Fabricators who weld frames, seats and chassis parts in small cells need a floor-mounted six-axis arc welding robot. It must reach across a two-station table and put the torch inside box-shaped workpieces, where a loose torch cable catches on clamps. The robot carries its own wire spool and wire feeder. It works among fume, spatter and dust, and must stop when the torch hits something.

The maker builds robots. It has its own milling, turning, grinding, sheet metal, welding, painting and assembly, and buys castings, forgings, extrusions, mouldings, gears, drives and electrics.

| Need | Target or limit |
|---|---|
| Yearly volume | 300 |
| Reach to wrist centre | 1,840 mm |
| Payload with torch | 8 kg, centred 100 mm beyond the flange and 50 mm off its axis |
| Waist | ±160°, 150°/s |
| Shoulder | 80° back, 145° forward, 149°/s |
| Elbow | 145° up, 75° down, 150°/s |
| Forearm roll | ±190°, 392°/s |
| Wrist bend | 50° back, 210° up from torch down, 272°/s |
| Flange twist | ±230°, 520°/s |
| Duty | stretched out, 30 % of the time accelerating or braking, full speed in 0.4 s |
| Joint life in that duty | 5,000 h |
| Repeatability | ±0.08 mm |
| Width of the front 500 mm, without torch | 250 mm at most |
| Mass with welding gear | 250 kg at most |
| Protection | IP56 |
| Supply | 220 V AC |
| Floor plate | four M16 on a 266 mm square; 12 mm pins at (133, 100) and (-190, -120) mm from its centre, x forward |
| Torch mount | 50 mm pilot, six M4 on 84 mm |
| Torch cable | 20 mm thick, bend radius 50 mm or more |
| Wire spool | ISO 544, 300 × 103 mm, 50 mm bore |

# The design

**1. What the brief loads most**

The worst case is the arm stretched out level with 8 kg on it. The payload alone puts 8 × 9.81 × 1.89 = 148 N m on the shoulder. The arm's own weight brings this to about 800 N m, and the duty cycle to about 880 N m rms. The elbow sees about 280 N m rms. These are estimates from link masses. So the shoulder sizes the robot, and every kilogram beyond the elbow counts.

**2. Link lengths that close on 1,840 mm**

The shoulder stands 155 mm forward of the waist axis and 475 mm up. The lower arm is 785 mm long. The roll axis lies 200 mm above the elbow, and the wrist centre 878 mm ahead: 155 + 785 + √(200² + 878²) = 1,840 mm. The 200 mm rise lets wire and cables enter the forearm from behind, over the elbow's drive.

A parallel link would move the elbow motor down to the turret, but its rods would get in the way when the arm folds back. A spring balancer would relieve the shoulder, but adds mass and another moving joint. I use neither, and let the shoulder drive carry the load.

**3. Keeping the torch cable out of the clamps**

A cable looped outside the forearm allows a solid, simple wrist, but it is what catches today. I run it through the arm instead. The feeder stands behind the elbow with its outlet on the roll axis. The cable passes a 50 mm guide tube, the open fork and a hollow tool shaft, whose acetal wear bush leaves 41 mm. A motor in line with the flange would block that bore, so a bevel pair drives the shaft from the side.

**4. Three heavy joints**

Each has a bought servo motor with brake and absolute encoder, and a cycloidal reducer whose own bearings carry the joint. I allow 80 % efficiency.

| Axis | Lasting drive torque | Needed |
|---|---|---|
| Waist | 9.55 × 122.5 × 0.8 = 935 N m, peak 2,200 | about 125 kg m² × 6.54 rad/s² = 820 N m to accelerate |
| Shoulder | 9.55 × 121 × 0.8 = 924 N m, peak 1,960 | 880 N m rms |
| Elbow | 3.8 × 126 × 0.8 = 383 N m, peak 612 | 280 N m rms |

- The shoulder reducer is rated at 1,000 N m and 2,500 N m to start and stop. A 784 N m size would be below the rms load. Its 208 mm flange sets the turret's barrel at about 217 mm.
- Its twelve M10 output screws grip 12 × 38 kN × 0.15 × 0.052 m = 3,560 N m, above the 1,960 N m peak.
- The waist motor stands 117 mm off the axis and drives through 27 and 90 teeth. This leaves the middle free for a 52 mm cable tube.
- Polyurethane buffers meet 3° past each end of these three ranges.

**5. A forearm head that enters box sections**

The two wrist motors lie across the head, above the cable way. The centres of their 40 mm frames lie 51 mm apart along the arm; 60 mm frames would overlap. The head is 200 mm wide over its covers. Toothed belts run down each side to flat strain-wave reducers on the bend axis.

| Axis | Lasting drive torque | Held payload |
|---|---|---|
| Roll | 1.27 × 55.7 × 0.7 = 49.5 N m | 8 × 9.81 × 0.206 = 16 N m |
| Bend | 28 N m, the reducer's rating | 16 N m, plus about 2 for the wrist and 4 × 46 / 36 = 5 from the bevel pinion |
| Twist | 0.48 × 39.1 × 0.7 = 13 N m | 8 × 9.81 × 0.05 = 4 N m |

Bending also turns the flange, because the twist reducer sits in the forearm. The controller makes up for it. With both axes at full speed the twist motor turns 3,390 + 2,270 = 5,660 rpm, under its 6,000.

The bevel mesh is set by ground shims to 0.02 mm backlash. At the wire tip, 93 mm off the axis, that is 0.02 × 93 / 36 = 0.05 mm.

**6. Iron below the elbow, aluminium from there on**

- Base, turret and lower arm are ductile iron, for stiffness. The lower arm is a hollow box, 100 × 51 mm at mid-length, with a spine behind its lower window. I estimate 1.5 mm of sideways give under 100 N at full reach.
- Elbow housing, forearm and wrist body are aluminium A356. The forearm tube is 100 mm outside with a 7 mm wall. About 135 N m at its root gives 135,000 / 44,500 = 3 MPa at rest, so stiffness and castability decide the wall.

**7. Cables that twist instead of slide**

Eight cables and hoses rise through the waist. The weld cable and gas hose climb the lower arm in a 28 mm conduit; power and signal trunks run behind it and partly inside the arm. A junction under the elbow cover feeds the elbow and roll motors, the feeder and the wrist leads. Split rubber inserts grip the cables at the waist, turret, elbow cover and forearm head.

The leads are rated for 360° of twist a metre. Slack loops leave about 460 mm at the waist (160 / 0.46 = 348°/m) and 535 mm for the leads at the roll (190 / 0.535 = 355°/m). The torch cable runs straight there, with 486 mm between its inserts, and twists by 190 / 0.486 = 391°/m. From there to the torch, it and the sensor lead have about 570 mm, and twist by 230 / 0.57 = 404°/m. Both figures are above 360, so I specify these two for 420°/m.

**8. Making 300 a year**

- *Links and covers:* sand castings, milled and painted. At this volume patterns and cores suit the hollow shapes; welded boxes would need many pieces and straightening. Castings get 1.2° draft in general and 3 mm stock on most machined faces.
- *Shafts, tubes, spacer and nut:* turned steel, ground where bearings, seals or fits need it.
- *Spur gears:* bought to drawing, of turned and hobbed alloy steel, with hardened teeth and ground seats.
- *Pulleys, adapter, cap, bearing cartridge, roll motor plate:* turned or milled aluminium.
- *Panel, lid, brackets and shims:* laser-cut steel; only the feeder shelf is bent.
- *Bought:* motors, reducers, bevel pair, bearings, belts, seals, buffers, sockets, spool holder, feeder, collision sensor and torch.

**9. Assembly and service**

1. Build the centre gear and waist reducer into the upturned turret, set it on the base, and screw it from below. Fit the cable tube.
2. Fit motor 1, the shoulder reducer and motor 2, then the lower arm.
3. Build the elbow on the bench with its reducers and motors, and screw it to the arm.
4. Add forearm tube and head. Build the wrist on the bench, grind its spacer and shims, bring it into the fork, and fit both wrist reducers from outside.
5. Fit wrist motors and belts; slotted plates give ±1.5 mm for tension.
6. Lay the harness, grease and close the covers. Fit spool holder, feeder and torch, then zero each axis with a 6 mm blade in its slots.

Belts are reached by removing a side cover. Seven grease nipples serve the gear rooms.

**10. Check against the brief**

| Target | Verdict |
|---|---|
| 300 a year | processes chosen for it; the hours per robot must still be worked out against the shop's capacity |
| Reach | met, 1,840 mm |
| Payload and duty | to be tested, as the masses are estimates; the shoulder runs at 880 of 924 N m, which its motor can keep up only to 2,000 rpm, or 99°/s |
| Ranges, axes 1 to 5 | joints met by stops and controller limits; torch cable twists by 391°/m, under the 420 specified, which its supplier must confirm; cable wear to be tested |
| Twist range | drive met; torch cable and sensor lead twist by 404°/m, under the 420 specified, which their suppliers must confirm; cable wear to be tested |
| Speeds | to be tested under load; motors 1 to 6 need 3,060, 3,000, 3,150, 3,640, 4,530 and 5,660 rpm, all within their limits, but lifting the stretched arm at full speed takes 800 × 2.6 / 0.8 = 2,600 W from the shoulder's 2 kW motor, which it can give only briefly; before release its heating over the duty must be worked out, and a larger motor fitted if it gets too hot |
| 5,000 h life | to be tested; shoulder estimated at 6,100 h, elbow at 15,500 h; waist, roll, bend and twist are still to be worked out |
| ±0.08 mm | to be tested; no encoder sits on an output, so the lost motion of all gears and reducers must first be added up at the wire tip, where the bevel pair alone gives 0.05 mm |
| Front width | met, 200 mm |
| Mass | to be tested by weighing; the estimated link masses add up to about 217 kg, which the specification states |
| IP56 | to be tested; the floor plate closes the open base |
| 220 V | met, all six servo motors are 220 V types |
| Floor plate, torch mount, spool | met: 18 mm holes on a 266 mm square, 12 mm pin holes at both places; 50 mm pilot, six M4 on 84 mm; 50 mm hub for a 103 mm wide spool |
| Stop when the torch hits something | to be tested; the collision sensor opens the stop circuit |
| Cable bend radius | to be tested; estimated 60 mm at the tightest |

These points stay open, and the model does not yet have the resized stops and buffers:

- The buffers take peak drive torque and an overrun at teaching speed, not a full-speed crash. The controller must brake inside the range. Should it fail, the arm could strike someone beyond that range, so a safe stop is missed: before release the stops and buffers of axes 1 to 3 must be resized to catch the loaded arm at full speed. At the waist that is about 125 × 2.62² / 2 = 430 J, plus what the motor adds.
- Reducer ratings and screw circles need the suppliers' confirmation.
- So does the 420°/m rating of the torch cable and sensor lead. With 360°/m, full roll and twist would be missed.
- The other leads, at 348 and 355 of their 360°/m, have little to spare: their free lengths must be measured on the first harness, and the loops lengthened if short.

design.py (build123d, millimetres) builds the pieces and their assembly, and ends with product, the parts list, where each made piece names the folder of its shop programs. Its other words: bodies: what moves as one, the first standing still; joins: how the copies of a body hold; joints: a tree, each at 0 in the pose drawn; holds_by: the pair that keeps a setting, or hand, or load; couples: gears, screws, belts and cables; cables: drawn only; order: each copy with the way it comes from, and how far; show: about six seconds of the product at work; stands: false if it is held, hung or bolted down; mounted: what a wall, door or bench holds; yearly: how many are made in a year; spec: the ratings, loads, sizes and flows of such a product; drives: what moves each axis; tools: tool points with their payload. Part 1 of 5:

FILE: design.py
"""Six-axis hollow-wrist arc welding arm, 1840 mm reach, 8 kg payload. It points along +x; the lower arm stands on the -y side."""
import functools
import math
from bisect import bisect
from collections import namedtuple
from itertools import accumulate

from build123d import *


# ---------------------------------------------------------------- axes and links
SHOULDER_X, SHOULDER_Z = 155, 475
LOWER_ARM = 785
ELBOW_RISE = 200
FOREARM = 878
WRIST_TO_FLANGE = 100
WRIST_TILT = 3

DRAFT = 1.2  # degrees, on castings unless another is given
STOCK = 3  # on cast faces that are machined
LEAD_IN = 0.4  # chamfer at the mouths of seats
PLAY = 0.04  # off the diameter of a spigot
PRESS, RING_FIT = 0.08, 0.02  # on the diameter of a ground seat that is pressed (twice that if only turned) and of a ball bearing's seat
SLOT_PLAY, SLOT_RUN = 0.02, 1  # a dowel's slot: wider than the dowel (F7), and longer at each end
CORD, CORD_GROOVE = 2, (2.7, 1.6)  # O-rings are squeezed by a fifth

# thread: pitch, clearance hole, counterbore, head diameter, key
THREADS = {3: (0.5, 3.4, 6.5, 5.5, 2.5), 4: (0.7, 4.5, 8, 7, 3), 5: (0.8, 5.5, 10, 8.5, 4), 6: (1, 6.6, 11, 10, 5),
           8: (1.25, 9, 15, 13, 6), 10: (1.5, 11, 18, 16, 8), 12: (1.75, 13.5, 20, 18, 10)}
DRILL_POINT = 140
COUNTERSINK = 2.25  # across its mouth, in thread diameters, for ISO 10642


def polar(radius, angle, centre=(0, 0)):
    return (centre[0] + radius * math.cos(math.radians(angle)), centre[1] + radius * math.sin(math.radians(angle)))


def ring(circle, count, start=0, centre=(0, 0)):
    """Evenly spaced places on a pitch circle."""
    return [polar(circle / 2, start + 360 * k / count, centre) for k in range(count)]


def grid(us, vs):
    return [(u, v) for u in us for v in vs]


def swung(places, angle, centre=(0, 0)):
    """The places turned about the origin, and then moved to centre."""
    return [polar(v, angle + 90, polar(u, angle, centre)) for u, v in places]


# ---------------------------------------------------------------- ranges, stops and zeroing
WAIST_RANGE, SHOULDER_RANGE, ELBOW_RANGE = (-160, 160), (-80, 145), (-145, 75)
OVERRUN = 3  # degrees from the end of a range to its buffer
BUFFER, SHOULDER_BUFFER, BUFFER_STUD = (20, 10), (25, 13), (6, 10)  # diameter and height; the stud's thread and length
ZERO_SLOT = 6  # a gauge blade goes into the slots of both links when a joint stands at zero
VENT_PLUG = (8, 7)  # thread and length

# ---------------------------------------------------------------- cables, and the holes (u, v, diameter) that grip them in the bushes
CONDUIT_D, WELD_CABLE, GAS_HOSE, TORCH_CABLE, POWER_TRUNK, SIGNAL_TRUNK, MOTOR_LEAD, ENCODER_LEAD = 28, 16, 6, 20, 15, 13, 12, 6
WAIST_BUSH_LONG, DOME_BUSH_LONG, ARM_BUSH_LONG, FORK_BUSH_LONG, LEAD_BUSH_LONG = 16, 10, 14, 14, 6
BUSH_OVER, CORED_OVER, RIB_WIDE = 0.8, 2.4, 3  # on a bush's diameter, in a machined and in a cored hole; a sealing rib at its foot
LIP_D, LIP_THICK = 55, 3  # the two bushes that carry the conduit go in from inside, and a lip holds each against its pull
WAIST_WAYS = {"weld": (-8, 13, WELD_CABLE), "gas": (-2, 0, GAS_HOSE), "power": (-15, -4, POWER_TRUNK), "signal": (-4, -16, SIGNAL_TRUNK),
              "motor 1": (11, 13, MOTOR_LEAD), "motor 2": (17, 0, MOTOR_LEAD), "encoder 1": (8, -7, ENCODER_LEAD), "encoder 2": (12, -15, ENCODER_LEAD)}
DOME_WAYS = {"motor 1": (0, 7, MOTOR_LEAD), "motor 2": (0, -7, MOTOR_LEAD), "encoder 1": (-11, 0, ENCODER_LEAD), "encoder 2": (11, 0, ENCODER_LEAD)}
ARM_WAYS = {"conduit": (9, 0, CONDUIT_D), "power": (-13.5, 8, POWER_TRUNK), "signal": (-13.5, -8, SIGNAL_TRUNK)}
BRANCH_WAYS = {"weld": (-7, -2, WELD_CABLE), "gas": (-4, 12, GAS_HOSE), "motor 3": (8, -8, 9), "encoder 3": (13, 2, 5), "feeder": (6, 11, 6)}
FORK_WAYS = {"torch": (0, 0, TORCH_CABLE), "motor 5": (*polar(19, 180), 6), "encoder 5": (*polar(19, 210), 5), "motor 6": (*polar(19, 0), 6), "encoder 6": (*polar(19, 330), 5), "sensor": (*polar(19, 270), 4)}
LEAD_WAYS = {"motor": (-4, 0, 6), "encoder": (4, 0, 5)}


Motor = namedtuple("Motor", "frame pilot pilot_high circle screw flange stator brake encoder_d encoder shaft collar shaft_end key end_screw")
MOTOR_130 = Motor(130, 110, 6, 145, 8, 14, 131, 18, 94, 37, 22, 10, 57, 6, 8)
MOTOR_110 = Motor(110, 95, 5, 130, 8, 12, 102, 18, 86, 39, 19, 10, 55, 6, 6)
MOTOR_60 = Motor(60, 50, 3, 70, 5, 8, 66, 26, 56, 24, 14, 11, 28, 5, 5)
MOTOR_40 = Motor(40, 30, 2.5, 46, 4, 6, 62, 26, 38, 20, 8, 7, 17.5, 3, 3)
ANGLED_PLUG = (11, 16, 18)  # of the wrist's motors: width, height, length
KEY_PROUD = {3: 1.2, 5: 2, 6: 2.5}  # DIN 6885 keys: how far each width stands out of its shaft
KEYWAY_OVER = 0.3

# Levels run from the case's mounting face toward the output. A dowel is its diameter and its place; it is twice as long as thick.
Cycloidal = namedtuple("Cycloidal", "flange flange_high pilot back nose output output_high case_screw case_holes output_screw output_holes dowel")
WAIST_REDUCER = Cycloidal(250, 20, 199, 14, 54, 160, 61, 10, [p for p in ring(233, 12, 15) if p[1] < 100], 12, ring(132, 9, 270), (10, polar(66, 290)))
SHOULDER_REDUCER = Cycloidal(208, 20, 176, 28, 39, 150, 52, 8, ring(193, 16, 11.25), 10, ring(104, 12, 15), (10, (0, 35)))  # size RV-100N
ELBOW_KIDNEYS, ELBOW_CIRCLE, ELBOW_SCREW_STEP = (30, 150, 270), 84, 21
ELBOW_REDUCER = Cycloidal(159, 14, 132, 47.5, 14, 118, 18, 6, ring(146, 16, 0), 8, [polar(ELBOW_CIRCLE / 2, a + k * ELBOW_SCREW_STEP) for a in ELBOW_KIDNEYS for k in (-1, 0, 1)],
                          (8, (0, ELBOW_CIRCLE / 2)))  # size RV-42N; its black rim comes out flush with the barrel
WAIST_RATIO, SHOULDER_RATIO, ELBOW_RATIO, ROLL_RATIO, BEND_RATIO, TWIST_RATIO = 36.75, 121, 126, 30, 100, 50

# ---------------------------------------------------------------- base
BASE_HALF, BASE_THICK = 155, 25
ANCHORS, ANCHOR_HOLE = grid((-133, 133), (-133, 133)), 18  # for M16 anchor bolts
FLOOR_DOWELS, FLOOR_DOWEL = [(133, 100), (-190, -120)], 12  # H7, for the floor plate's pins
DRUM_R, DRUM_WALL, DRUM_TOP = 150, 10, 178
BOX_BACK, BOX_FRONT, BOX_TOP, BOX_NECK, BOX_WALL, BOX_LIP = -278, -218, 155, 90, 9, 9
DECK_UNDER, DECK_TOP, DECK_RECESS, DECK_BORE = 80, 104, 5, 72
FIXTURE_HOLES, FIXTURE_HOLE, WELL_FLOOR = ring(224, 8, 22.5), 9, DECK_TOP - 6  # plugged after milling
CARRIER_SEAL = 100  # bore of the O-ring between deck and reducer, inside the screws
TUBE_D, TUBE_BORE, TUBE_TOP, TUBE_FLANGE, TUBE_FLANGE_HIGH, TUBE_SCREWS = 60, 52, 238, 100, 8, ring(87, 4, 45)
PANEL_THICK, PANEL_HALF, PANEL_LOW, PANEL_HIGH = 4, 150, 6, 150
PANEL_SCREWS = grid((-140, -47, 47, 140), (15, 141))
POWER_SOCKET, SIGNAL_SOCKET, WELD_SOCKET, GAS_SOCKET = (48, 109), (-78, 52), (18, 42), (66, 42)
EARTH_AT, EARTH_X = (106, 70), -234  # a bare boss inside the box
SIZE_10B, SIZE_24B = ((72, 35), grid((-41.5, 41.5), (-16, 16))), ((113, 35), grid((-65, 65), (-16, 16)))  # industrial sockets: cut-out and screws
SOCKETS = ((POWER_SOCKET, SIZE_24B), (SIGNAL_SOCKET, SIZE_10B))
WELD_SOCKET_D, WELD_SOCKET_SCREWS, GAS_SOCKET_D = 31, grid((-23, 23), (0,)), 12
BOARD_CORNER, BATTERY_PLUG, BACKUP_PLUG = 2, (20, -14), (20, 12)
BOARD_AT, BOARD_SIZE, BOARD_THICK, BOARD_HOLES, BOARD_RISE = (-90, 102), (70, 46), 1.6, grid((-31, 31), (-19, 19)), 10
BATTERY_AT, BATTERY_TURN, BATTERY_SCREWS = (-38, 101), 90, grid((-24, 24), (0,))
WAIST_STOP, WAIST_BUFFER_R, WAIST_BUFFER_Z = (140, 180), 163, 168  # the stop's inner and outer radius
WAIST_OUTLET_Z, WAIST_OUTLET_STEP, WAIST_ZERO = 90, 90, 135  # old grease leaves under the reducer, by a stepped hole; the angle of the zero slots

# ---------------------------------------------------------------- turret
RIM_R, RIM_LOW, RIM_TOP = 158, 181, 222
WAIST_SEAT = DECK_TOP - DECK_RECESS + WAIST_REDUCER.output_high  # where the turret stands on the reducer's case
# z, x back, x front, y near, y far, fullness near
DOME = [(216, -153, 151, -152, 152, 2), (260, -137, 143, -133, 132, 2.15), (290, -120, 138, -116, 113, 2.3), (314, -96, 135, -98, 90, 2.4), (332, -48, 134, -79, 62, 2.4),
        (345, 35, 134, -71, 36, 2.6), (364, 70, 134, -69, 18, 3), (398, 78, 132, -68, 6, 3)]
DOME_ROOM = [(214, -142, 141, -142, 142, 2), (260, -126, 132, -122, 121, 2.15), (286, -110, 128, -106, 103, 2.3), (307, -89, 125, -90, 83, 2.4), (322, -47, 124, -75, 58, 2.4),
             (335, 36, 124, -63, 32, 2.6), (356, 77, 124, -58, 10, 3), (362, 81, 124, -57, 6, 3)]  # the same for the room inside
TURRET_FLOOR, COLUMN_ROOM_TOP, COLUMN_ROOM_STEP, SHELF_UNDER = 216, 366, -2, 389
WAIST_MODULE, CENTRE_TEETH, WAIST_PINION_TEETH, BACKLASH = 2, 90, 27, 0.08
WAIST_MOTOR_AT, WAIST_MOTOR_Z, WAIST_PAD_Y = (0, WAIST_MODULE * (CENTRE_TEETH + WAIST_PINION_TEETH) / 2), 252, 188
CENTRE_WHEEL_Z, CENTRE_WHEEL_WIDE, CENTRE_SCREWS, CENTRE_PILOT = 189, 16, ring(90, 6), 74
CENTRE_BEARING, CENTRE_BALL, CENTRE_BEARING_Z, WAIST_SEAL, WAIST_SEAL_Z = (70, 90, 10), 5.5, 208, (TUBE_D, 75, 8), 219
CENTRE_FLOAT = 0.5  # over the bearing's outer ring: the reducer alone places the centre wheel along its axis
BARREL_R = SHOULDER_REDUCER.flange / 2 + 4.5
BARREL_NEAR, SHOULDER_SEAT, SHOULDER_MOTOR_Y = -72, -42, 16
COLUMN_NEAR, COLUMN_FAR, SHELF_TOP = -45, 76, 400
COLUMN = [(RIM_R - 1, 205), (RIM_R - 1, 242, 60), (236, 440)]  # its front is a cone about axis 1
EAR_X, EAR_Z, EAR_TIP = (90, 128), (219, 240), 168
WAIST_LUG, WAIST_LUG_HALF = [(151, 162), (172, 162), (172, 222), (166, 260), (151, 260)], 20
STOP_BLOCK_Y, STOP_BLOCK_THICK = -81, 32
CABLE_BOX = [(-146, 201), (43, 201), (29, 298), (-173, 286)]
CABLE_BOX_NEAR, CABLE_BOX_FAR, LID_THICK = -175, 24, 3
LID_SCREWS = [(-139, 209), (-52, 208), (33, 209), (22, 289), (-70, 284), (-162, 279)]
CONDUIT_PORT, CONDUIT_RISE, ARM_PORT_D = (20, -142, 258), 15, 50  # the port looks forward, and up by the rise in degrees
HARNESS_PORT, HARNESS_PORT_D, HARNESS_PORT_Z = (-6, -10), 34, 342
REEL_AT, REEL_R, REEL_THICK, REEL_SCREWS = (-232, 362), 165, 5, grid((-22, 22), (200, 232))
BRACKET_BACK, BRACKET_TOP, BRACKET_THICK, BRACKET_SCREWS = -357, 313, 6, [(-290, 290), (-200, 230), (-140, 290)]
REEL_TAB = (-404, -240, 446, 560)
SPINDLE_D, SPINDLE_FLANGE, SPINDLE_SCREWS, SPOOL_BORE, SPOOL_WIDE, SPOOL_PIN = 20, 86, ring(70, 4, 45), 50, 103, (44.5, 0)  # for a spool 300 x 103, ISO 544
WAIST_PORT = (0, 216)
SHOULDER_PORTS, ELBOW_PORTS = [polar(75, a) for a in (90, 180)], [polar(65, a) for a in (180, 270)]  # one nipple of a pair comes out to vent while filling

# ---------------------------------------------------------------- lower arm, from the shoulder's axis
# z, y outer, y inner, half width, fullness
ARM_ROWS = [(0, -114, -88, 85, 6), (40, -126, -90, 81, 6), (80, -146, -100, 76, 5.5), (120, -168, -116, 65, 5), (165, -183, -131, 54, 4.5), (225, -187, -136, 50, 4),
            (375, -187, -136, 50, 4), (520, -187, -136, 50, 4), (590, -181, -129, 51, 4), (660, -167, -115, 54, 4), (720, -152, -101, 59, 4), (LOWER_ARM - 10, -136, -97, 62, 4)]
ARM_WALLS = [(14, 22), (11, 16), (8, 11), (7, 9), (6, 8), (6, 8), (6, 9), (7, 12), (9, 16)]  # of its faces and its edges, for each row from z = 80
SPINE, SPINE_HALF = [(-120, 70), (-85, 70), (-85, 112), (-127, 178, 90), (-138, 280), (-147, 280), (-147, 150)], 24  # backs the neck behind its window
SHOULDER_LUG_X, SHOULDER_LUG_Z, SHOULDER_LUG_Y = (-40, -1), (BARREL_R + 3, BARREL_R + 30), -51  # the lug and its two stop blocks stand out with the barrel
SHOULDER_BUFFER_AT = (-67, sum(SHOULDER_LUG_Z) / 2)
ELBOW_LUG_R, ELBOW_LUG_Y, ELBOW_BUFFER_R, ELBOW_BUFFER_Y, ELBOW_ZERO = (84, 114), -67.5, 94, -78, 256  # it passes the housing's bosses and meets only the steel heads on them
HUB_R, HUB_INNER, HUB_OUTER, HUB_FLOOR, CAP_SEAT, CAP_D, CAP_HIGH = 89, -83, -121, -111, 126, 136, 13
SHOULDER_FACE = SHOULDER_SEAT - SHOULDER_REDUCER.output_high
TOP_HUB_R, TOP_HUB_INNER, TOP_HUB_OUTER, KIDNEY_FLOOR, KIDNEY_WIDE = 68, -93, -142, -118, 17
CLAMP_BOSSES, CLAMP_BOSS_Y = grid((-28, 28), (274, 487)), -196
GUARD_Z, GUARD_Y, GUARD_HALF, GUARD_SCREWS, GUARD_PAD_Y = 376, -187, 51, grid((-39, 39), (-20, 20)), -134

# ---------------------------------------------------------------- elbow, from axis 3
ELBOW_R, ELBOW_SEAT, ELBOW_MOTOR_Y, STRUT_HALF = 80, -78, 35, 30
ELBOW_FACE, ELBOW_CORE = ELBOW_SEAT - ELBOW_REDUCER.output_high, ELBOW_REDUCER.pilot - 2 * STOCK
ROLL_AXIS = (0, ELBOW_RISE)
# x, y near, y far, z under and over axis 4, fullness near, far
HOUSING_ROWS = [(114, -105, 100, -77, 102, 4, 2.8), (150, -104, 100, -77, 101, 3.8, 2.8), (180, -97, 96, -78, 95, 3, 2.4), (215, -86, 85, -81, 86, 2.2, 2.1), (248, -83, 83, -83, 83, 2, 2)]
HOUSING_BACK, HOUSING_FRONT, COVER_BACK, COVER_WALL = 117, 268, 35, 5
COVER_SCREWS, COVER_SCREW_X = [(-93, ELBOW_RISE + 35), (-93, ELBOW_RISE - 7), (91, ELBOW_RISE - 12), (62, ELBOW_RISE + 68)], 175
HORN_ROOT, HORN_MOUTH, HORN_D = (70, -56, 186), (33, -93, 124), 60
ELBOW_STOP_R, ELBOW_STOP_ANGLES, ELBOW_STOP_Y, STOP_SCREW = 91, (82, 0), -66, 12
ELBOW_STOPS = [polar(ELBOW_STOP_R, angle) for angle in ELBOW_STOP_ANGLES]
ELBOW_STOP_FACE = [(ELBOW_R + 0.5, -24), (ELBOW_STOP_R + 17, -24), (ELBOW_STOP_R + 17, 24), (ELBOW_R + 0.5, 24)]  # along the radius and across it, clear of the barrel
DRAIN_X, DRAIN_AT, DRAIN_ANGLE, DRAIN_D = 104, (-84, ELBOW_RISE - 63), 232, 18  # a plugged hole low in the cover, to let condensate out
TOP_PAD, ROLL_PORT_X, ROLL_PORT_Y = ELBOW_RISE + 102, 188, 89
ROLL_SEAT, ROLL_WEB, ROLL_FACE, ROLL_PILOT, ROLL_FLANGE = 222, 210, 270, 86, 142
ROLL_CASE_SCREWS, ROLL_CASE_SEAL = ring(102, 12, 15), 110  # the O-ring lies outside the screws, whose holes are open to the gear room
ROLL_MODULE, ROLL_WHEEL_TEETH, ROLL_PINION_TEETH, ROLL_MOTOR_ANGLE, ROLL_GEAR_X, ROLL_GEAR_WIDE, ROLL_SHAFT = 1.5, 52, 28, 125, 179, 12, 64
ROLL_MOTOR_AT = polar(ROLL_MODULE * (ROLL_WHEEL_TEETH + ROLL_PINION_TEETH) / 2, ROLL_MOTOR_ANGLE)
ROLL_PLATE_X, ROLL_PLATE_THICK, ROLL_PLATE_SCREWS = 170, 8, [polar(64, ROLL_MOTOR_ANGLE + a) for a in (55, 140, 220, 305)]
GUIDE_D, GUIDE_BORE, GUIDE_BACK, GUIDE_SEAT, ROLL_SEAL = 54, 50, 150, 16, (54, 65, 7)
BRANCH_PORT, BRANCH_D, TORCH_PORT_D = (52, ELBOW_RISE - 30), 40, 40
JUNCTION, JUNCTION_HIGH, JUNCTION_SCREWS, PLUG_HIGH = (-45, 45, -59, -29), 14, grid((-52, 52), (-35,)), 12  # under axis 4, on the roll motor's plate
PLUGS = {"power": (-32, -44, 22, 26), "signal": (-8, -44, 22, 26), "axis 5": (14, -37, 18, 12), "axis 6": (34, -37, 18, 12),
         "elbow power": (14, -51, 18, 12), "elbow signal": (34, -51, 18, 12)}  # y, z, width and height of the junction's plugs
FIN_Y, FIN_SCREWS = -27, [(-100, 38), (-102, 8), (-80, 62)]
SHELF_Z, SHELF_X, SHELF_Y, SHELF_THICK, FEEDER_ARM_THICK = 140, (-232, -58), (-39, 42), 4, 8
SHELF_SCREWS = [(-189, 96), (-163, 84), (-137, 96)]
SHELF_WINDOW = (-102, -88, 110, 124)
FEEDER_SCREWS = grid((-160, -90), (-16, 28))

# ---------------------------------------------------------------- forearm, from the wrist centre
TUBE_BACK, HEAD_BACK = ROLL_FACE - FOREARM, -354
FLANGE_R, FOREARM_R, FOREARM_BORE, ROOT_FLANGE, HEAD_FLANGE, HEAD_PILOT = 77, 50, 86, 36, 20, 100
ROOT_GRIP, HEAD_GRIP, SCREW_NOTCH, FOREARM_DOWEL = 22, 12, (18, 6.5), (6, (0, 64))  # a notch's width, and its depth under the screw's axis
FOREARM_WASHER = (6.4, 12, 1.6)
FOREARM_SCREWS = [polar(64, 90 + way * a) for a in (35, 72, 128, 162) for way in (1, -1)]
HEAD_HALF, FORK_HALF, BRIDGE_FRONT, BRIDGE_UNDER = 80, 60, -184, 25
HEAD_OUTLINE = [(-331, 1, 11), (-304, -2, 12), (-233, -52, -68), (0, 0, 55), (-232, -55, 150), (-309, 62, 33)]
SIDE_COVER_HIGH, SIDE_COVER_WALL, SIDE_COVER_RIM, SIDE_COVER_GRIP = 20, 3.5, 11.5, 13
PULLEY_RELIEF = (15, 0.5)  # milled in the side covers over each pulley's screw: diameter, and depth in the wall
SIDE_COVER_SCREWS = [(-299, 88), (-203, 85), (-110, 68), (-20, 52), (48, -13), (-48, -36), (-142, -5), (-238, 21), (-318, -5), (-335, 42)]
SIDE_COVER_BOSSES, SIDE_COVER_BOSS_R = SIDE_COVER_SCREWS[:4], 7.5  # inside the upper edge, round the screws' counterbores
BELT_PITCH, PULLEY_TEETH, BELT_WIDE, PULLEY_WIDE, PULLEY_RIM, PULLEY_FLANGE = 5, 20, 9, 11, 1, 36  # HTD 5M
PULLEY_D = round(BELT_PITCH * PULLEY_TEETH / math.pi - 1.14, 1)
BEND_BELT, TWIST_BELT, WRIST_MOTOR_Z = 650, 550, 56
BEND_MOTOR_AT, TWIST_MOTOR_AT = ((-math.sqrt(((belt - BELT_PITCH * PULLEY_TEETH) / 2) ** 2 - WRIST_MOTOR_Z ** 2), WRIST_MOTOR_Z) for belt in (BEND_BELT, TWIST_BELT))
MOTOR_PLATE, MOTOR_PLATE_Y, MOTOR_PLATE_SCREWS, TENSION = (76, 44, 4), 75, [(-30, -11), (-30, 11), (30, 0)], 1.5  # the front screw lies between the belt's strands
LEAD_HOLE, LEAD_HOLE_Y = 21, 46  # from the cable way up to the wrist's motors
FINGER_HOLE, FINGER_HOLE_SHIFT = 30, 7  # opposite each wrist motor, to reach its plugs
WAVE_SEAT, WAVE_FACE, WAVE_FLANGE, WAVE_FLANGE_HIGH, WAVE_PILOT, WAVE_OUTPUT = 68, 54, 82, 7, 62, 54
WAVE_CASE_SCREWS, WAVE_OUTPUT_SCREWS = ring(72, 8, 22.5), ring(26, 6, 30)

# ---------------------------------------------------------------- wrist, from the wrist centre
WRIST_HALF, CHEEK_R, CHEEK_INNER_R, NEAR_CHEEK, FAR_CHEEK, WRIST_SHOULDER, WRIST_UNDER = 57, 56, 46, -23, 30, -48, -85
CHEEK_BEARING, CHEEK_BEARING_Y, PINION_ROOM_Y, CHEEK_CAP, CHEEK_FLOOR = (80, 100, 10), -46, -31, 40, 42
BEVEL_MODULE, BEVEL_PINION_TEETH, BEVEL_GEAR_TEETH, BEVEL_FACE, BEVEL_BACKLASH = 2, 46, 36, 10, 0.02
SHIM, PINION_GRIP, TOE_GROOVE = 1, 10, (70, 87)  # a shim behind each bevel gear is ground on assembly to set the mesh
CARTRIDGE_Z = WRIST_UNDER - SHIM
TOOL_BEARING, TOOL_BEARING_Z, TOOL_SEAL, TOOL_BORE, GEAR_SEAT, GEAR_Z, TOOL_TOP = (55, 72, 9), (-87, -74), (60, 74, 4), 45, 51, -59, -28
TOOL_NUT, TOOL_NUT_PITCH, NECK_SEAL, NECK_SEAL_Z, GEAR_ROOF = (69, 5.5), 1.5, (50, 58, 4), -33, -35.5
WRIST_NIPPLE_AT, WRIST_NIPPLE_X, WRIST_VENT_AT, WRIST_VENT_X = (27, -50), -57, (-41, 0), 60
CARTRIDGE_D, CARTRIDGE_FLANGE, CARTRIDGE_SCREWS = 84, 7, grid((-47, 47), (-47, 47))
TOOL_FLANGE_D, TOOL_FLANGE_HIGH, TOOL_SCREWS, TOOL_PIN = 94, 6, ring(78, 6, 37), polar(32, 7)
ADAPTER_D, ADAPTER_HIGH, TORCH_SCREWS = 98, 14, ring(84, 6, 7)
NECK_D, NECK_BEND, NECK_KNEE = 17, 28, -340


# ---------------------------------------------------------------- sketches and bodies
# A place across an axis is (y, z) for X, (x, z) for Y and (x, y) for Z; its level is measured along that axis.
def point(axis, level, at=(0, 0)):
    return Vector(*{"X": (level, *at), "Y": (at[0], level, at[1]), "Z": (*at, level)}[axis[-1]])


def seat(side, level, at=(0, 0)):
    """A place on a face that looks toward side ("+Z", "-Y" ...), with its z axis pointing out of the face. A slanted face is given by its location."""
    if isinstance(side, Location):
        return side * Pos(*at, level)
    return Plane(point(side, level, at), x_dir=point(side, 0, (1, 0)), z_dir=point(side, int(side[0] + "1"))).location


def slanted(axis, level, at, angle, lean=0):
    """The location of a face that looks across the axis toward angle, and leans toward the axis's plus end."""
    return Plane(point(axis, level, at), z_dir=point(axis, math.tan(math.radians(lean)), polar(1, angle))).location


def rounds(corners, radius=0):
    """The arcs (u, v, radius) of an anticlockwise polygon with corners (u, v) or (u, v, radius); hollow arcs count negative."""
    arcs = []
    for before, here, after in zip([corners[-1], *corners], corners, [*corners[1:], corners[0]]):
        r, corner = here[2] if len(here) > 2 else radius, Vector(*here[:2])
        back, on = (Vector(*before[:2]) - corner).normalized(), (Vector(*after[:2]) - corner).normalized()
        centre = corner + (back + on).normalized() * (r / math.sin(math.acos(back.dot(on)) / 2))
        arcs.append((centre.X, centre.Y, math.copysign(r, on.cross(back).Z)))
    return arcs


def oblong(u0, u1, v0, v1, radius=0):
    return rounds([(u0, v0), (u1, v0), (u1, v1), (u0, v1)], radius)


def runs(arcs, inset=0):
    """An outline laid round arcs like a belt: for each arc its centre, radius, start, middle and end."""
    arcs = [(Vector(u, v), r - inset) for u, v, r in arcs]
    if len(arcs) == 1:
        centre, r = arcs[0]
        return [(centre, r, *(centre + Vector(*polar(r, a)) for a in (0, 180, 360)))]
    outward = [math.degrees(math.atan2((q - p).Y, (q - p).X) - math.acos((r - s) / (q - p).length)) for (p, r), (q, s) in zip(arcs, arcs[1:] + arcs[:1])]
    found = []
    for k, (centre, r) in enumerate(arcs):
        first, sweep = outward[k - 1], (outward[k] - outward[k - 1]) % 360 - 360 * (r < 0)
        found.append((centre, r, *(centre + Vector(*polar(r, first + sweep * t)) for t in (0, 0.5, 1))))
    return found


def outline(axis, level, arcs, inset=0):
    laid_out, edges = runs(arcs, inset), []
    if len(arcs) == 1:
        return Wire.make_circle(laid_out[0][1], Plane(seat("+" + axis[-1], level, arcs[0][:2])))
    for (_, r, *on_arc), following in zip(laid_out, laid_out[1:] + laid_out[:1]):
        start, middle, end, onward = (point(axis, level, (p.X, p.Y)) for p in (*on_arc, following[2]))
        if (start - end).length > 1e-6:
            edges.append(Edge.make_three_point_arc(start, middle, end))
        if (end - onward).length > 1e-6:
            edges.append(Edge.make_line(end, onward))
    return Wire(edges)


def prism(axis, arcs, low, high, inset=0):
    return Solid.extrude(Face(outline(axis, low, arcs, inset)), point(axis, high - low))


def rod(axis, diameter, low, high, at=(0, 0)):
    return prism(axis, [(*at, diameter / 2)], low, high)


def slab(axis, arcs, low, high, edges=(0, 0), parting=0, inset=0, draft=DRAFT):
    """An extrusion that is widest at the parting and drafted both ways; edges: the radii round its two ends."""
    widest = min(max(parting, low), high)
    levels = sorted({low, widest, high})
    solid = Solid.make_loft([outline(axis, h, arcs, inset + abs(h - widest) * math.tan(math.radians(draft))) for h in levels], ruled=True)
    for level, radius in zip((low, high), edges):
        if radius:
            solid = solid.fillet(radius, solid.edges().filter_by_position(getattr(Axis, axis), level - 0.01, level + 0.01))
    return solid


def turned(axis, profile, at=(0, 0), sweep=360, start=0):
    """A profile of (radius, level) or (radius, level, fillet), revolved about the axis."""
    if sum(p[0] * q[1] - q[0] * p[1] for p, q in zip(profile, profile[1:] + profile[:1])) < 0:
        profile = profile[::-1]
    section_plane = Plane(point(axis, 0, at), x_dir=point(axis, 0, polar(1, start)), z_dir=point(axis, 0, polar(1, start)).cross(point(axis, 1)))
    return Solid.revolve(section_plane * Face(outline("Z", 0, rounds(profile))), sweep, Axis(point(axis, 0, at), point(axis, 1)))


def steps(*rows):
    """The profile of a stepped round piece from rows (diameter, from, to), which run round its section."""
    return [(d / 2, level) for d, *levels in rows for level in levels]


def eased(profile, *corners, by=LEAD_IN):
    """The profile with a lead-in chamfer at each corner (diameter, level)."""
    out = []
    for before, here, after in zip([profile[-1], *profile], profile, [*profile[1:], profile[0]]):
        if any(abs(here[0] - d / 2) < 0.1 and abs(here[1] - level) < 0.01 for d, level in corners):
            out += [tuple(Vector(*here[:2]) + (Vector(*p[:2]) - Vector(*here[:2])).normalized() * by)[:2] for p in (before, after)]
        else:
            out.append(here)
    return out


def section(x, y0, y1, z0, z1, n, mid, slope):
    """The outline across X at x: y0 to y1 wide at height mid, z0 to z1 high. n (above, below): 2 an ellipse, 6 nearly square. Both halves lean in by slope, the draft."""
    y, half, edges = (y0 + y1) / 2, (y1 - y0) / 2, []
    for high, power in zip((z1 - mid, z0 - mid), n):
        lean = slope * abs(high)
        turns = [k * math.pi / 200 for k in range(201)]
        rise = [abs(math.sin(t)) ** (2 / power) if 0 < k < 200 else 0 for k, t in enumerate(turns)]
        fine = [Vector(x, y + (half - lean * r) * math.copysign(abs(math.cos(t)) ** (2 / power), math.cos(t)), mid + high * r) for t, r in zip(turns, rise)]
        run = [0, *accumulate((b - a).length for a, b in zip(fine, fine[1:]))]
        spots = [(bisect(run, s := run[-1] * k / 12) - 1, s) for k in range(1, 12)]
        points = [fine[0], *(fine[i] + (fine[i + 1] - fine[i]) * ((s - run[i]) / (run[i + 1] - run[i])) for i, s in spots), fine[-1]]
        ways = [Vector(0, -lean, way * high).normalized() * (run[-1] / 12) for way in (1, -1)]
        edges.append(Edge.make_spline(points, ways, parameters=list(range(13)), scale=False))
    return Wire(edges)


def even(rows, count):
    """Rows at even steps, on curves that pass through the given ones and never overshoot them."""
    gaps = [math.hypot(b[0] - a[0], max(abs(v - u) for u, v in zip(a[1:5], b[1:5]))) for a, b in zip(rows, rows[1:])]
    rates = [[(v - u) / h for u, v in zip(a, b)] for a, b, h in zip(rows, rows[1:], gaps)]
    slopes = [rates[0], *([2 * p * q / (p + q) if p * q > 0 else 0 for p, q in zip(a, b)] for a, b in zip(rates, rates[1:])), rates[-1]]
    out = []
    for i in range(count):
        s, k = i * sum(gaps) / (count - 1), 0
        while k < len(gaps) - 1 and s > gaps[k]:
            s, k = s - gaps[k], k + 1
        t, h = s / gaps[k], gaps[k]
        out.append([(1 + 2 * t) * (1 - t) ** 2 * a + t * (1 - t) ** 2 * h * p + t * t * (3 - 2 * t) * b + t * t * (t - 1) * h * q
                    for a, b, p, q in zip(rows[k], rows[k + 1], slopes[k], slopes[k + 1])])
    return out


def lofted(axis, pull, rows, count=12, draft=1.5):
    """A smooth body along axis through rows (level, across from, across to, along the pull from, to, fullness on its minus side, on its plus side), parted at 0."""
    frame = Plane((0, 0, 0), x_dir=point(axis, 1), z_dir=point(pull, 1))
    way = sum(frame.y_dir)
    return Solid.make_loft([frame * section(level, *sorted((way * a, way * b)), low, high, (n_plus, n_minus), 0, math.tan(math.radians(draft)))
                            for level, a, b, low, high, n_minus, n_plus in even(rows, count)])


def half_tooth(module, teeth, backlash, r):
    """Half the angle that a 20 degree involute tooth takes up at the radius r."""
    pitch, alpha = module * teeth / 2, math.radians(20)
    roll = math.acos(min(pitch * math.cos(alpha) / r, 1))
    return math.degrees((math.pi * module / 2 - backlash) / (2 * pitch) + math.tan(alpha) - alpha - math.tan(roll) + roll)


def involute(module, teeth, backlash, turn=0):
    """The outline of a spur gear, with a tooth at the angle turn."""
    pitch, half = module * teeth / 2, functools.partial(half_tooth, module, teeth, backlash)
    root, tip = pitch - 1.25 * module, pitch + module
    foot, step, edges = root + 0.3 * module, 360 / teeth, []
    toe = half(foot) + math.degrees(0.22 * module / root)
    for k in range(teeth):
        at = lambda r, angle: Vector(*polar(r, turn + k * step + angle))
        edges += [Edge.make_line(at(root, -toe), at(foot, -half(foot))), Edge.make_three_point_arc(*(at(r, -half(r)) for r in (foot, pitch, tip))),
                  Edge.make_line(at(tip, -half(tip)), at(tip, half(tip))), Edge.make_three_point_arc(*(at(r, half(r)) for r in (tip, pitch, foot))),
                  Edge.make_line(at(foot, half(foot)), at(root, toe)), Edge.make_line(at(root, toe), at(root, step - toe))]
    return Face(Wire(edges))


# ---------------------------------------------------------------- machined features
# Each takes its metal off the piece in hand and enters itself in FEATURES, from which the machining programs are worked out.
Feature = namedtuple("Feature", "kind name side level depth shape places size", defaults=((), (), 0))
FEATURES = []


def under(side, level, depth):
    return level - depth * int(side[0] + "1")


def cut(*solids):
    add(list(solids), mode=Mode.SUBTRACT)


def faced(name, side, level, arcs, stock=STOCK + 4, island=0):
    """A flat face: all that stands on it within the outline goes, up to stock high. island: the diameter in its middle that is already clear."""
    FEATURES.append(Feature("face", name, side, under(side, level, -stock), stock, arcs, size=island))
    cut(prism(side, arcs, level, under(side, level, -stock)))


def pocket(name, side, level, depth, arcs, count=1):
    """count: how many of them stand evenly round the axis."""
    FEATURES.append(Feature("pocket", name, side, level, depth, arcs, size=count))
    room = prism(side, arcs, under(side, level, depth), under(side, level, -0.01))
    cut(*(room.rotate(getattr(Axis, side[-1]), 360 * k / count) for k in range(count)))


def bored(name, side, level, depth, diameter, at=(0, 0), cored=0, fit=False):
    """A round recess; a fit is finished to H7 and has a lead-in. cored: the hole that the blank already has."""
    FEATURES.append(Feature("seat" if fit else "bore", name, side, level, depth, [(*at, diameter / 2)], size=cored))
    mouth = [(diameter / 2, -LEAD_IN), (diameter / 2 + LEAD_IN + 0.01, 0.01)] if fit else [(diameter / 2, 0.01)]
    cut(turned("Z", [(0, -depth), (diameter / 2, -depth), *mouth, (0, 0.01)]).moved(seat(side, level, at)))


def grooved(name, side, level, depth, inner, outer):
    """A ring groove about the axis, between two diameters."""
    FEATURES.append(Feature("groove", name, side, level, depth, [(0, 0, outer / 2)], size=inner))
    cut(turned("Z", steps((outer, -depth, 0.01), (inner, 0.01, -depth))).moved(seat(side, level)))


def zero_slot(side, level, depth, inner, outer, angle, centre=(0, 0)):
    """A radial slot for the mastering gauge, between two radii."""
    pocket("zero slot", side, level, depth, [(*polar(r, angle, centre), ZERO_SLOT / 2) for r in (inner + ZERO_SLOT / 2, outer)])


def spigot(name, side, level, depth, diameter, outside):
    """A round boss, left standing when the metal round it is cut down as far as outside."""
    FEATURES.append(Feature("spigot", name, side, level, depth, [(0, 0, diameter / 2)], size=outside))
    cut(turned("Z", [(diameter / 2, -depth), (outside / 2, -depth), (outside / 2, 0.01), (diameter / 2 - LEAD_IN - 0.01, 0.01), (diameter / 2, -LEAD_IN)]).moved(seat(side, level)))


def drill_tip(diameter):
    return diameter / 2 / math.tan(math.radians(DRILL_POINT / 2))


def drilled(name, side, level, depth, diameter, places, kind="drill"):
    """Holes; kind "flat" has a flat floor (a counterbore), "ream" is H7."""
    FEATURES.append(Feature(kind, name, side, level, depth, places=places, size=diameter))
    hole = turned("Z", [(0, -depth - drill_tip(diameter) * (kind != "flat")), *steps((diameter, -depth, 0.01)), (0, 0.01)])
    cut(*(hole.moved(seat(side, level, at)) for at in places))


def tap_drill(size):
    return round(size - THREADS[size][0] + 0.001, 1)


def tapped(name, side, level, depth, size, places):
    """Coarse threads, depth long, drilled three pitches deeper."""
    FEATURES.append(Feature("tap", name, side, level, depth, places=places, size=size))
    core, floor = tap_drill(size), -depth - 3 * THREADS[size][0]
    hole = turned("Z", [(0, floor - drill_tip(core)), *steps((core, floor, -depth), (size, -depth, 0.01)), (0, 0.01)])
    cut(*(hole.moved(seat(side, level, at)) for at in places))


def dowel_hole(side, level, dowel):
    size, at = dowel
    drilled("dowel", side, level, size + 1, size, [at], "ream")


def dowel_slot(side, level, dowel, centre=(0, 0)):
    """Takes a dowel's free end. It points at the pilot, which alone centres the joint: the dowel only clocks it."""
    size, at = dowel
    radius, angle, depth = math.hypot(*at), math.degrees(math.atan2(at[1], at[0])), size + 1
    arcs = [(*polar(radius + way * SLOT_RUN, angle, centre), (size + SLOT_PLAY) / 2) for way in (-1, 1)]
    FEATURES.append(Feature("slot", "dowel slot", side, level, depth, arcs))
    cut(prism(side, arcs, under(side, level, depth), level))
    cut(Solid.make_loft([outline(side, under(side, level, down), arcs, down - LEAD_IN) for down in (2 * LEAD_IN, -0.01)], ruled=True))


def buffer_holes(places):
    for place in places:
        tapped("buffers", place, 0, BUFFER_STUD[1] + 2, BUFFER_STUD[0], [(0, 0)])


def screw_holes(name, side, level, depth, size, places, sunk=0):
    """Clearance holes, counterbored by sunk."""
    if sunk:
        drilled(name + " counterbores", side, level, sunk, THREADS[size][2], places, "flat")
    drilled(name, side, under(side, level, sunk), depth - sunk, THREADS[size][1], places)


def countersunk(name, side, level, size, places):
    FEATURES.append(Feature("sink", name, side, level, (COUNTERSINK * size - THREADS[size][1]) / 2, places=places, size=size))
    mouth = COUNTERSINK * size / 2
    cut(*(turned("Z", [(0, -mouth), (mouth + 0.01, 0.01), (0, 0.01)]).moved(seat(side, level, at)) for at in places))


def lathed(profile):
    """The round body of a piece that is turned about z."""
    FEATURES.append(Feature("profile", "turning", "+Z", 0, 0, profile))
    add(turned("Z", profile))


def blanked(arcs, thick, holes=(), windows=()):
    """A flat piece on z = 0, with round holes (u, v, diameter) and windows."""
    windows = [*([(u, v, d / 2)] for u, v, d in holes), *windows]
    FEATURES.append(Feature("blank", "laser", "+Z", thick, thick, arcs, windows))
    extrude(Face(outline("Z", 0, arcs), [outline("Z", 0, window) for window in windows]), thick, dir=(0, 0, 1))


def toothed(module, teeth, low, high):
    """Hobs the blank between two levels."""
    FEATURES.append(Feature("teeth", "hobbing", "+Z", high, high - low, size=(module, teeth)))
    cut(rod("Z", module * (teeth + 4), low, high) - Solid.extrude(involute(module, teeth, BACKLASH).moved(Pos(0, 0, low - 1)), (0, 0, high - low + 2)))


def keyway(shaft, key, low, high):
    """A DIN 6885 keyway toward +x."""
    FEATURES.append(Feature("keyway", "broaching", "+Z", high, high - low, size=(key, shaft / 2 + KEY_PROUD[key] + KEYWAY_OVER)))
    cut(prism("Z", oblong(0, shaft / 2 + KEY_PROUD[key] + KEYWAY_OVER, -key / 2, key / 2), low, high))


def clear(size, places):
    return [(*at, THREADS[size][1]) for at in places]


def blend(part, radius):
    """Fillets the seam that the last body made where it met the piece."""
    fillet(part.edges(Select.NEW), radius)


# ---------------------------------------------------------------- castings: each has a body as moulded, its cores, and its machining
def moved_to(places, centre):
    return [(u + centre[0], v + centre[1]) for u, v in places]


def motor_holes(motor, centre=(0, 0), turn=0):
    return ring(motor.circle, 4, 45 + turn, centre)


WAIST_MEETS, WAIST_STOP_HALF = WAIST_RANGE[1] + OVERRUN, WAIST_LUG_HALF + BUFFER[1]
WAIST_BUFFERS = [slanted("Z", WAIST_BUFFER_Z, *swung([(WAIST_BUFFER_R, way * WAIST_STOP_HALF)], way * WAIST_MEETS), way * (WAIST_MEETS - 90), DRAFT) for way in (1, -1)]

@functools.cache
def base_body():
    back = BOX_BACK - 2 * STOCK
    with BuildPart() as base:
        half = [(back, -BASE_HALF - 0.5), (BOX_FRONT, -BASE_HALF - 0.5), (BOX_FRONT, -BOX_NECK), (-100, -BOX_NECK)]
        add(slab("Z", rounds(half + [(x, -y) for x, y in half[::-1]], 8), -STOCK, BOX_TOP, (0, 4), -STOCK, draft=1))
        add(turned("Z", [(0, -STOCK), (DRUM_R + 0.5, -STOCK), (DRUM_R - 2.8, DRUM_TOP + STOCK), (0, DRUM_TOP + STOCK)]))
        blend(base, 8)
        half = [(BOX_FRONT - 20, 6 - BASE_HALF, 6), (BOX_FRONT - 1, 6 - BASE_HALF, 6), (BOX_FRONT + BOX_LIP, -BOX_NECK - BOX_LIP, 18), (-90, -BOX_NECK - BOX_LIP, 6)]
        add(slab("Z", rounds(half + [(x, -y, r) for x, y, r in half[::-1]]), BOX_TOP - 12, BOX_TOP - 0.5, (2, 4)))  # the roof's lip
        add(slab("Z", oblong(BOX_FRONT - 30, BASE_HALF, -BASE_HALF, BASE_HALF, 10), -STOCK, BASE_THICK, (0, 2), -STOCK))
        blend(base, 2)
        add(slab("Z", oblong(-BASE_HALF + 3, 38, -BASE_HALF - 6, BASE_HALF + 6, 3), -STOCK, BASE_THICK - 1, (0, 1.5), -STOCK))  # pads
        add(slab("Z", oblong(100, BASE_HALF + 4, -33, 38, 3), -STOCK, BASE_THICK - 1, (0, 1.5), -STOCK))
        flank = swung(grid(WAIST_STOP, (WAIST_STOP_HALF,)), WAIST_MEETS)  # the waist's stop
        add(slab("Z", rounds(flank + [(x, -y) for x, y in flank[::-1]], 3), BOX_TOP - 5, DRUM_TOP + 1, inset=(BOX_TOP - 5 - WAIST_BUFFER_Z) * math.tan(math.radians(DRAFT))))
        well = DRUM_R - DRUM_WALL
        cut(turned("Z", [(0, DECK_TOP + STOCK), (90, DECK_TOP + STOCK, 3), (95, WELL_FLOOR, 3), (well - 3, WELL_FLOOR, 8), (well - 1, DRUM_TOP + 10), (0, DRUM_TOP + 10)]))
    return base.part


@functools.cache
def base_core():
    with BuildPart() as core:
        add(turned("Z", [(0, -30), (DRUM_R - DRUM_WALL, -30), (DRUM_R - DRUM_WALL - 1, DECK_UNDER + 4, 10), (88, DECK_UNDER + 4, 3), (83, DECK_UNDER - STOCK, 3), (DECK_BORE / 2 - STOCK, DECK_UNDER - STOCK), (DECK_BORE / 2 - STOCK, 135), (0, 135)]))
        add(prism("X", oblong(-BOX_NECK + BOX_WALL + 2, BOX_NECK - BOX_WALL - 2, BOX_WALL, DECK_UNDER - 4, 10), BOX_FRONT - 20, -100))
        add(prism("X", oblong(-BOX_NECK + BOX_WALL + 2, BOX_NECK - BOX_WALL - 2, 50, BOX_TOP - BOX_WALL - 2, 10), BOX_FRONT - 20, -100) - rod("Z", 2 * DRUM_R - 2, 0, BOX_TOP))
        add(slab("X", oblong(-BASE_HALF + BOX_WALL + 2, BASE_HALF - BOX_WALL - 2, BOX_WALL, BOX_TOP - BOX_WALL, 10), BOX_BACK + 16, BOX_FRONT - BOX_WALL - 1, (5, 5), BOX_BACK))
        add(prism("X", oblong(-132, 132, 24, 132, 10), BOX_BACK - 35, BOX_BACK + 25))
        cut(rod("X", 20, EARTH_X - STOCK, BOX_FRONT, EARTH_AT), rod("Y", 19, 80, DRUM_R, (0, WAIST_OUTLET_Z)))
    return core.part


def make_base():
    with BuildPart() as base:
        add(base_body())
        cut(base_core())
        faced("foot", "-Z", 0, oblong(BOX_BACK - 12, BASE_HALF + 10, -BASE_HALF - 12, BASE_HALF + 12))
        faced("screw face of the deck", "-Z", DECK_UNDER, [(0, 0, 92)], STOCK + 1, DECK_BORE - 8)
        bored("O-ring recess", "-Z", DECK_UNDER, CORD_GROOVE[1], DECK_BORE + 2 * CORD_GROOVE[0], cored=DECK_BORE - 2 * STOCK)
        bored("cable tube seat", "-Z", DECK_UNDER + CORD_GROOVE[1], DECK_TOP - DECK_UNDER + STOCK - 1, DECK_BORE, cored=DECK_BORE - 2 * STOCK, fit=True)
        screw_holes("carrier screws", "-Z", DECK_UNDER, DECK_TOP - DECK_UNDER + STOCK, WAIST_REDUCER.output_screw, WAIST_REDUCER.output_holes)
        tapped("cable tube screws", "-Z", DECK_UNDER, 10, 5, TUBE_SCREWS)
        drilled("anchor holes", "-Z", 0, BASE_THICK + 1, ANCHOR_HOLE, ANCHORS)
        drilled("floor dowels", "-Z", 0, 16, FLOOR_DOWEL, FLOOR_DOWELS, "ream")
        faced("drum rim", "+Z", DRUM_TOP, [(0, 0, DRUM_R + 2)], STOCK + 1, 2 * (DRUM_R - DRUM_WALL - 3))
        faced("deck", "+Z", DECK_TOP, [(0, 0, 98)], STOCK + 1, DECK_BORE)
        bored("carrier seat", "+Z", DECK_TOP, DECK_RECESS, WAIST_REDUCER.output, cored=DECK_BORE, fit=True)
        dowel_slot("+Z", DECK_TOP - DECK_RECESS, WAIST_REDUCER.dowel)
        zero_slot("+Z", DRUM_TOP, 10, DRUM_R - 8, DRUM_R + 2, WAIST_ZERO)
        drilled("fixture holes", "+Z", WELL_FLOOR + 1, 18, FIXTURE_HOLE, FIXTURE_HOLES)
        drilled("drain", "+Y", DRUM_R, 26, 6, [(0, WELL_FLOOR + 3.5)])
        drilled("grease outlet", "+Y", DRUM_R, DRUM_R - WAIST_OUTLET_STEP, tap_drill(VENT_PLUG[0]), [(0, WAIST_OUTLET_Z)])
        drilled("grease outlet", "+Y", WAIST_OUTLET_STEP, WAIST_OUTLET_STEP - DECK_BORE / 2 + 1, 6, [(0, WAIST_OUTLET_Z)])
        tapped("outlet plug", "+Y", DRUM_R, 12, VENT_PLUG[0], [(0, WAIST_OUTLET_Z)])
        buffer_holes(WAIST_BUFFERS)
        faced("panel face", "-X", BOX_BACK, oblong(-BASE_HALF - 5, BASE_HALF + 5, -5, BOX_TOP + 5), 2 * STOCK + 1)
        tapped("panel screws", "-X", BOX_BACK, 10, 5, PANEL_SCREWS)
        bored("earth pad", "-X", EARTH_X - STOCK - 1, STOCK + 1, 24, EARTH_AT)
        tapped("earth screw", "-X", EARTH_X, 8, 5, [EARTH_AT])
    return base.part


SHOULDER = (SHOULDER_X, SHOULDER_Z)


def waist_motor_bay(wall=0):
    return slab("Y", oblong(-72 - wall, 72 + wall, WAIST_MOTOR_Z - 2 - 5 * wall, 420, 6), 47 - wall, 200, parting=200)


def scoop(wall=0):
    return slab("Y", rounds([(78, 288), (180, 258), (180, 380), (118, 372)], 16), -160, -58 + wall, (0, 12), -160, -wall - 8, 5)


def stop_blocks():
    """Each stands where a buffer of the lower arm comes at the end of its overrun."""
    back, front, top = SHOULDER_LUG_X[0] - SHOULDER_BUFFER[1], SHOULDER_LUG_X[1] + SHOULDER_BUFFER[1], SHOULDER_LUG_Z[1]
    rear = [(back - STOP_BLOCK_THICK, 30), (back, 70), (back, top), (back - STOP_BLOCK_THICK, top - 24)]
    ahead = [(front, 85), (front + STOP_BLOCK_THICK, 80), (front + STOP_BLOCK_THICK, top - 12), (front, top)]
    return [slab("Y", rounds(swung(corners, -angle, SHOULDER), 3), STOP_BLOCK_Y, root, (2, 0), inset=(SHOULDER_BUFFER_AT[0] - root) * math.tan(math.radians(DRAFT)))
            for corners, angle, root in ((rear, SHOULDER_RANGE[0] - OVERRUN, 0), (ahead, SHOULDER_RANGE[1] + OVERRUN, COLUMN_NEAR + 8))]


def column():
    """The upright that carries the shoulder's barrel, with the shelf under motor 2."""
    with BuildPart() as upright:
        add(turned("Z", [(0, COLUMN[0][1]), *COLUMN, (0, COLUMN[-1][1])], sweep=180, start=-90))
        side = rounds([(COLUMN_NEAR, 190, 1), (COLUMN_FAR, 190, 1), (COLUMN_FAR, SHELF_TOP, 22), (5, SHELF_TOP + 2, 1), (5, 450, 1), (COLUMN_NEAR, 450, 1)])
        add(prism("X", side, 0, 260), mode=Mode.INTERSECT)
        add(prism("Z", rounds([(64, -60), (260, -60), (260, 90), (100, 90), (96, 12), (62, 8)], 3), 180, 460), mode=Mode.INTERSECT)
        fillet([e for e in upright.edges() if e.center().X > 135 and e.length > 12 and COLUMN[0][1] < e.center().Z < COLUMN[-1][1] - 1
                and (abs(e.center().Y - COLUMN_NEAR) < 0.01 or e.center().Y > 30 and e.bounding_box().min.Y > 5.5)], 7)
    return upright.part


@functools.cache
def turret_body():
    with BuildPart() as turret:
        add(lofted("Z", "Y", [(*row, 2) for row in DOME], 16))
        cut(scoop())
        blend(turret, 10)
        cut(waist_motor_bay())
        add(turned("Z", [(0, WAIST_SEAT - STOCK), (129, WAIST_SEAT - STOCK), (129, RIM_LOW), (RIM_R, RIM_LOW, 2), (RIM_R, RIM_TOP, 6), (140, RIM_TOP + 1), (0, RIM_TOP + 1)]))
        add(turned("Z", [(100, RIM_LOW), (171, RIM_LOW, 3), (171, 203, 4), (100, 206)], sweep=95, start=160))  # apron under the cable box
        add(column())
        blend(turret, 3)
        add(rod("Z", HARNESS_PORT_D + 14, 320, HARNESS_PORT_Z, HARNESS_PORT))
        blend(turret, 5)
        add(slab("Y", [(*SHOULDER, BARREL_R + 0.5)], BARREL_NEAR - STOCK, 6, (0, 4)))
        add(slab("Y", [(*SHOULDER, 88)], 0, SHOULDER_MOTOR_Y + STOCK))
        add(stop_blocks())
        add(slab("Y", oblong(*EAR_X, *EAR_Z, 6), -EAR_TIP, EAR_TIP, (2, 2), inset=-1.5, draft=1))  # lifting ears
        blend(turret, 2)
        add(slab("Y", rounds(WAIST_LUG, 3), -WAIST_LUG_HALF, WAIST_LUG_HALF, (2, 2)))
        blend(turret, 2)
        add(slab("Y", rounds(CABLE_BOX, 9), CABLE_BOX_NEAR - STOCK, CABLE_BOX_FAR, (0, 4), inset=-3, draft=1))
        add(slab("Y", rounds([(-8, 285), (30, 285), (28, 313), (2, 313)], 9), CABLE_BOX_NEAR - STOCK, -60, parting=-60))  # boss on the cable box
        add(slab("Y", rounds([(-38, RIM_LOW + 1), (38, RIM_LOW + 1), (69, 210), (69, WAIST_MOTOR_Z + 5), (-69, WAIST_MOTOR_Z + 5), (-69, 210)], 5), 40, WAIST_PAD_Y + STOCK, draft=1) & prism("Z", oblong(-75, 75, 0, WAIST_PAD_Y + 5, 38), 170, 260))
    return turret.part


@functools.cache
def turret_cores():
    top = CENTRE_BEARING_Z
    with BuildPart() as rooms:
        add(lofted("Z", "Y", [(*row, 2) for row in DOME_ROOM], 16))
        cut(turned("Z", [(0, 200), (160, 200), (160, TURRET_FLOOR), (66, TURRET_FLOOR), (52, 232), (0, 232)]))
        cut(waist_motor_bay(10), scoop(9), rod("Z", ARM_PORT_D + 18, 0, 70).moved(PORT))
        add(slab("Y", rounds([(-133, 216), (26, 216), (16, 281), (-153, 272)], 8), CABLE_BOX_NEAR - 30, -60, draft=0))
        add(slab("Y", rounds([(-138, 216), (-60, 216), (-60, 283), (-160, 277)], 8), CABLE_BOX_NEAR + 14, CABLE_BOX_FAR - 10, draft=0))
        add(turned("Z", [(0, 226), (145, 226, 6), (147, 248, 40), (203, SHELF_UNDER, 8), (0, SHELF_UNDER)], sweep=180, start=-90)
            - prism("X", oblong(-80, COLUMN_ROOM_STEP, COLUMN_ROOM_TOP, 420, 8), 0, 260)
            & prism("Z", rounds([(80, COLUMN_NEAR + 10), (220, COLUMN_NEAR + 10), (220, COLUMN_FAR - 10), (109, COLUMN_FAR - 10), (106, 0), (80, -2)], 6), 200, 400))
        add(rod("Z", HARNESS_PORT_D, 300, HARNESS_PORT_Z + 25, HARNESS_PORT))
        add(rod("Z", ARM_PORT_D, 0, 60).moved(PORT))
        add(rod("Z", LIP_D, -22, 0).moved(PORT))
        add(turned("Z", [(0, 194), (28, 194), (28, 228), (52, 238), (52, 285), (0, 285)], WAIST_MOTOR_AT))
        add(turned("Z", [(0, 125), (96, 125), (96, top, 3), (41, top), (41, top + 7), (33, top + 7), (33, 245), (0, 245)]))
    groove = turned("Z", [(129, 170), (148, 170), (148, 205, 7), (129, 205, 7)], sweep=290, start=125)
    wide, narrow = SHOULDER_REDUCER.flange / 2 - STOCK, SHOULDER_REDUCER.pilot / 2 - STOCK
    barrel = turned("Y", [(0, BARREL_NEAR - 30), (wide, BARREL_NEAR - 30), (wide, SHOULDER_SEAT - STOCK), (narrow, SHOULDER_SEAT - STOCK), (narrow, -14), (58, -14), (58, 6), (52, 8), (52, 45), (0, 45)], SHOULDER)
    return rooms.part, groove, barrel
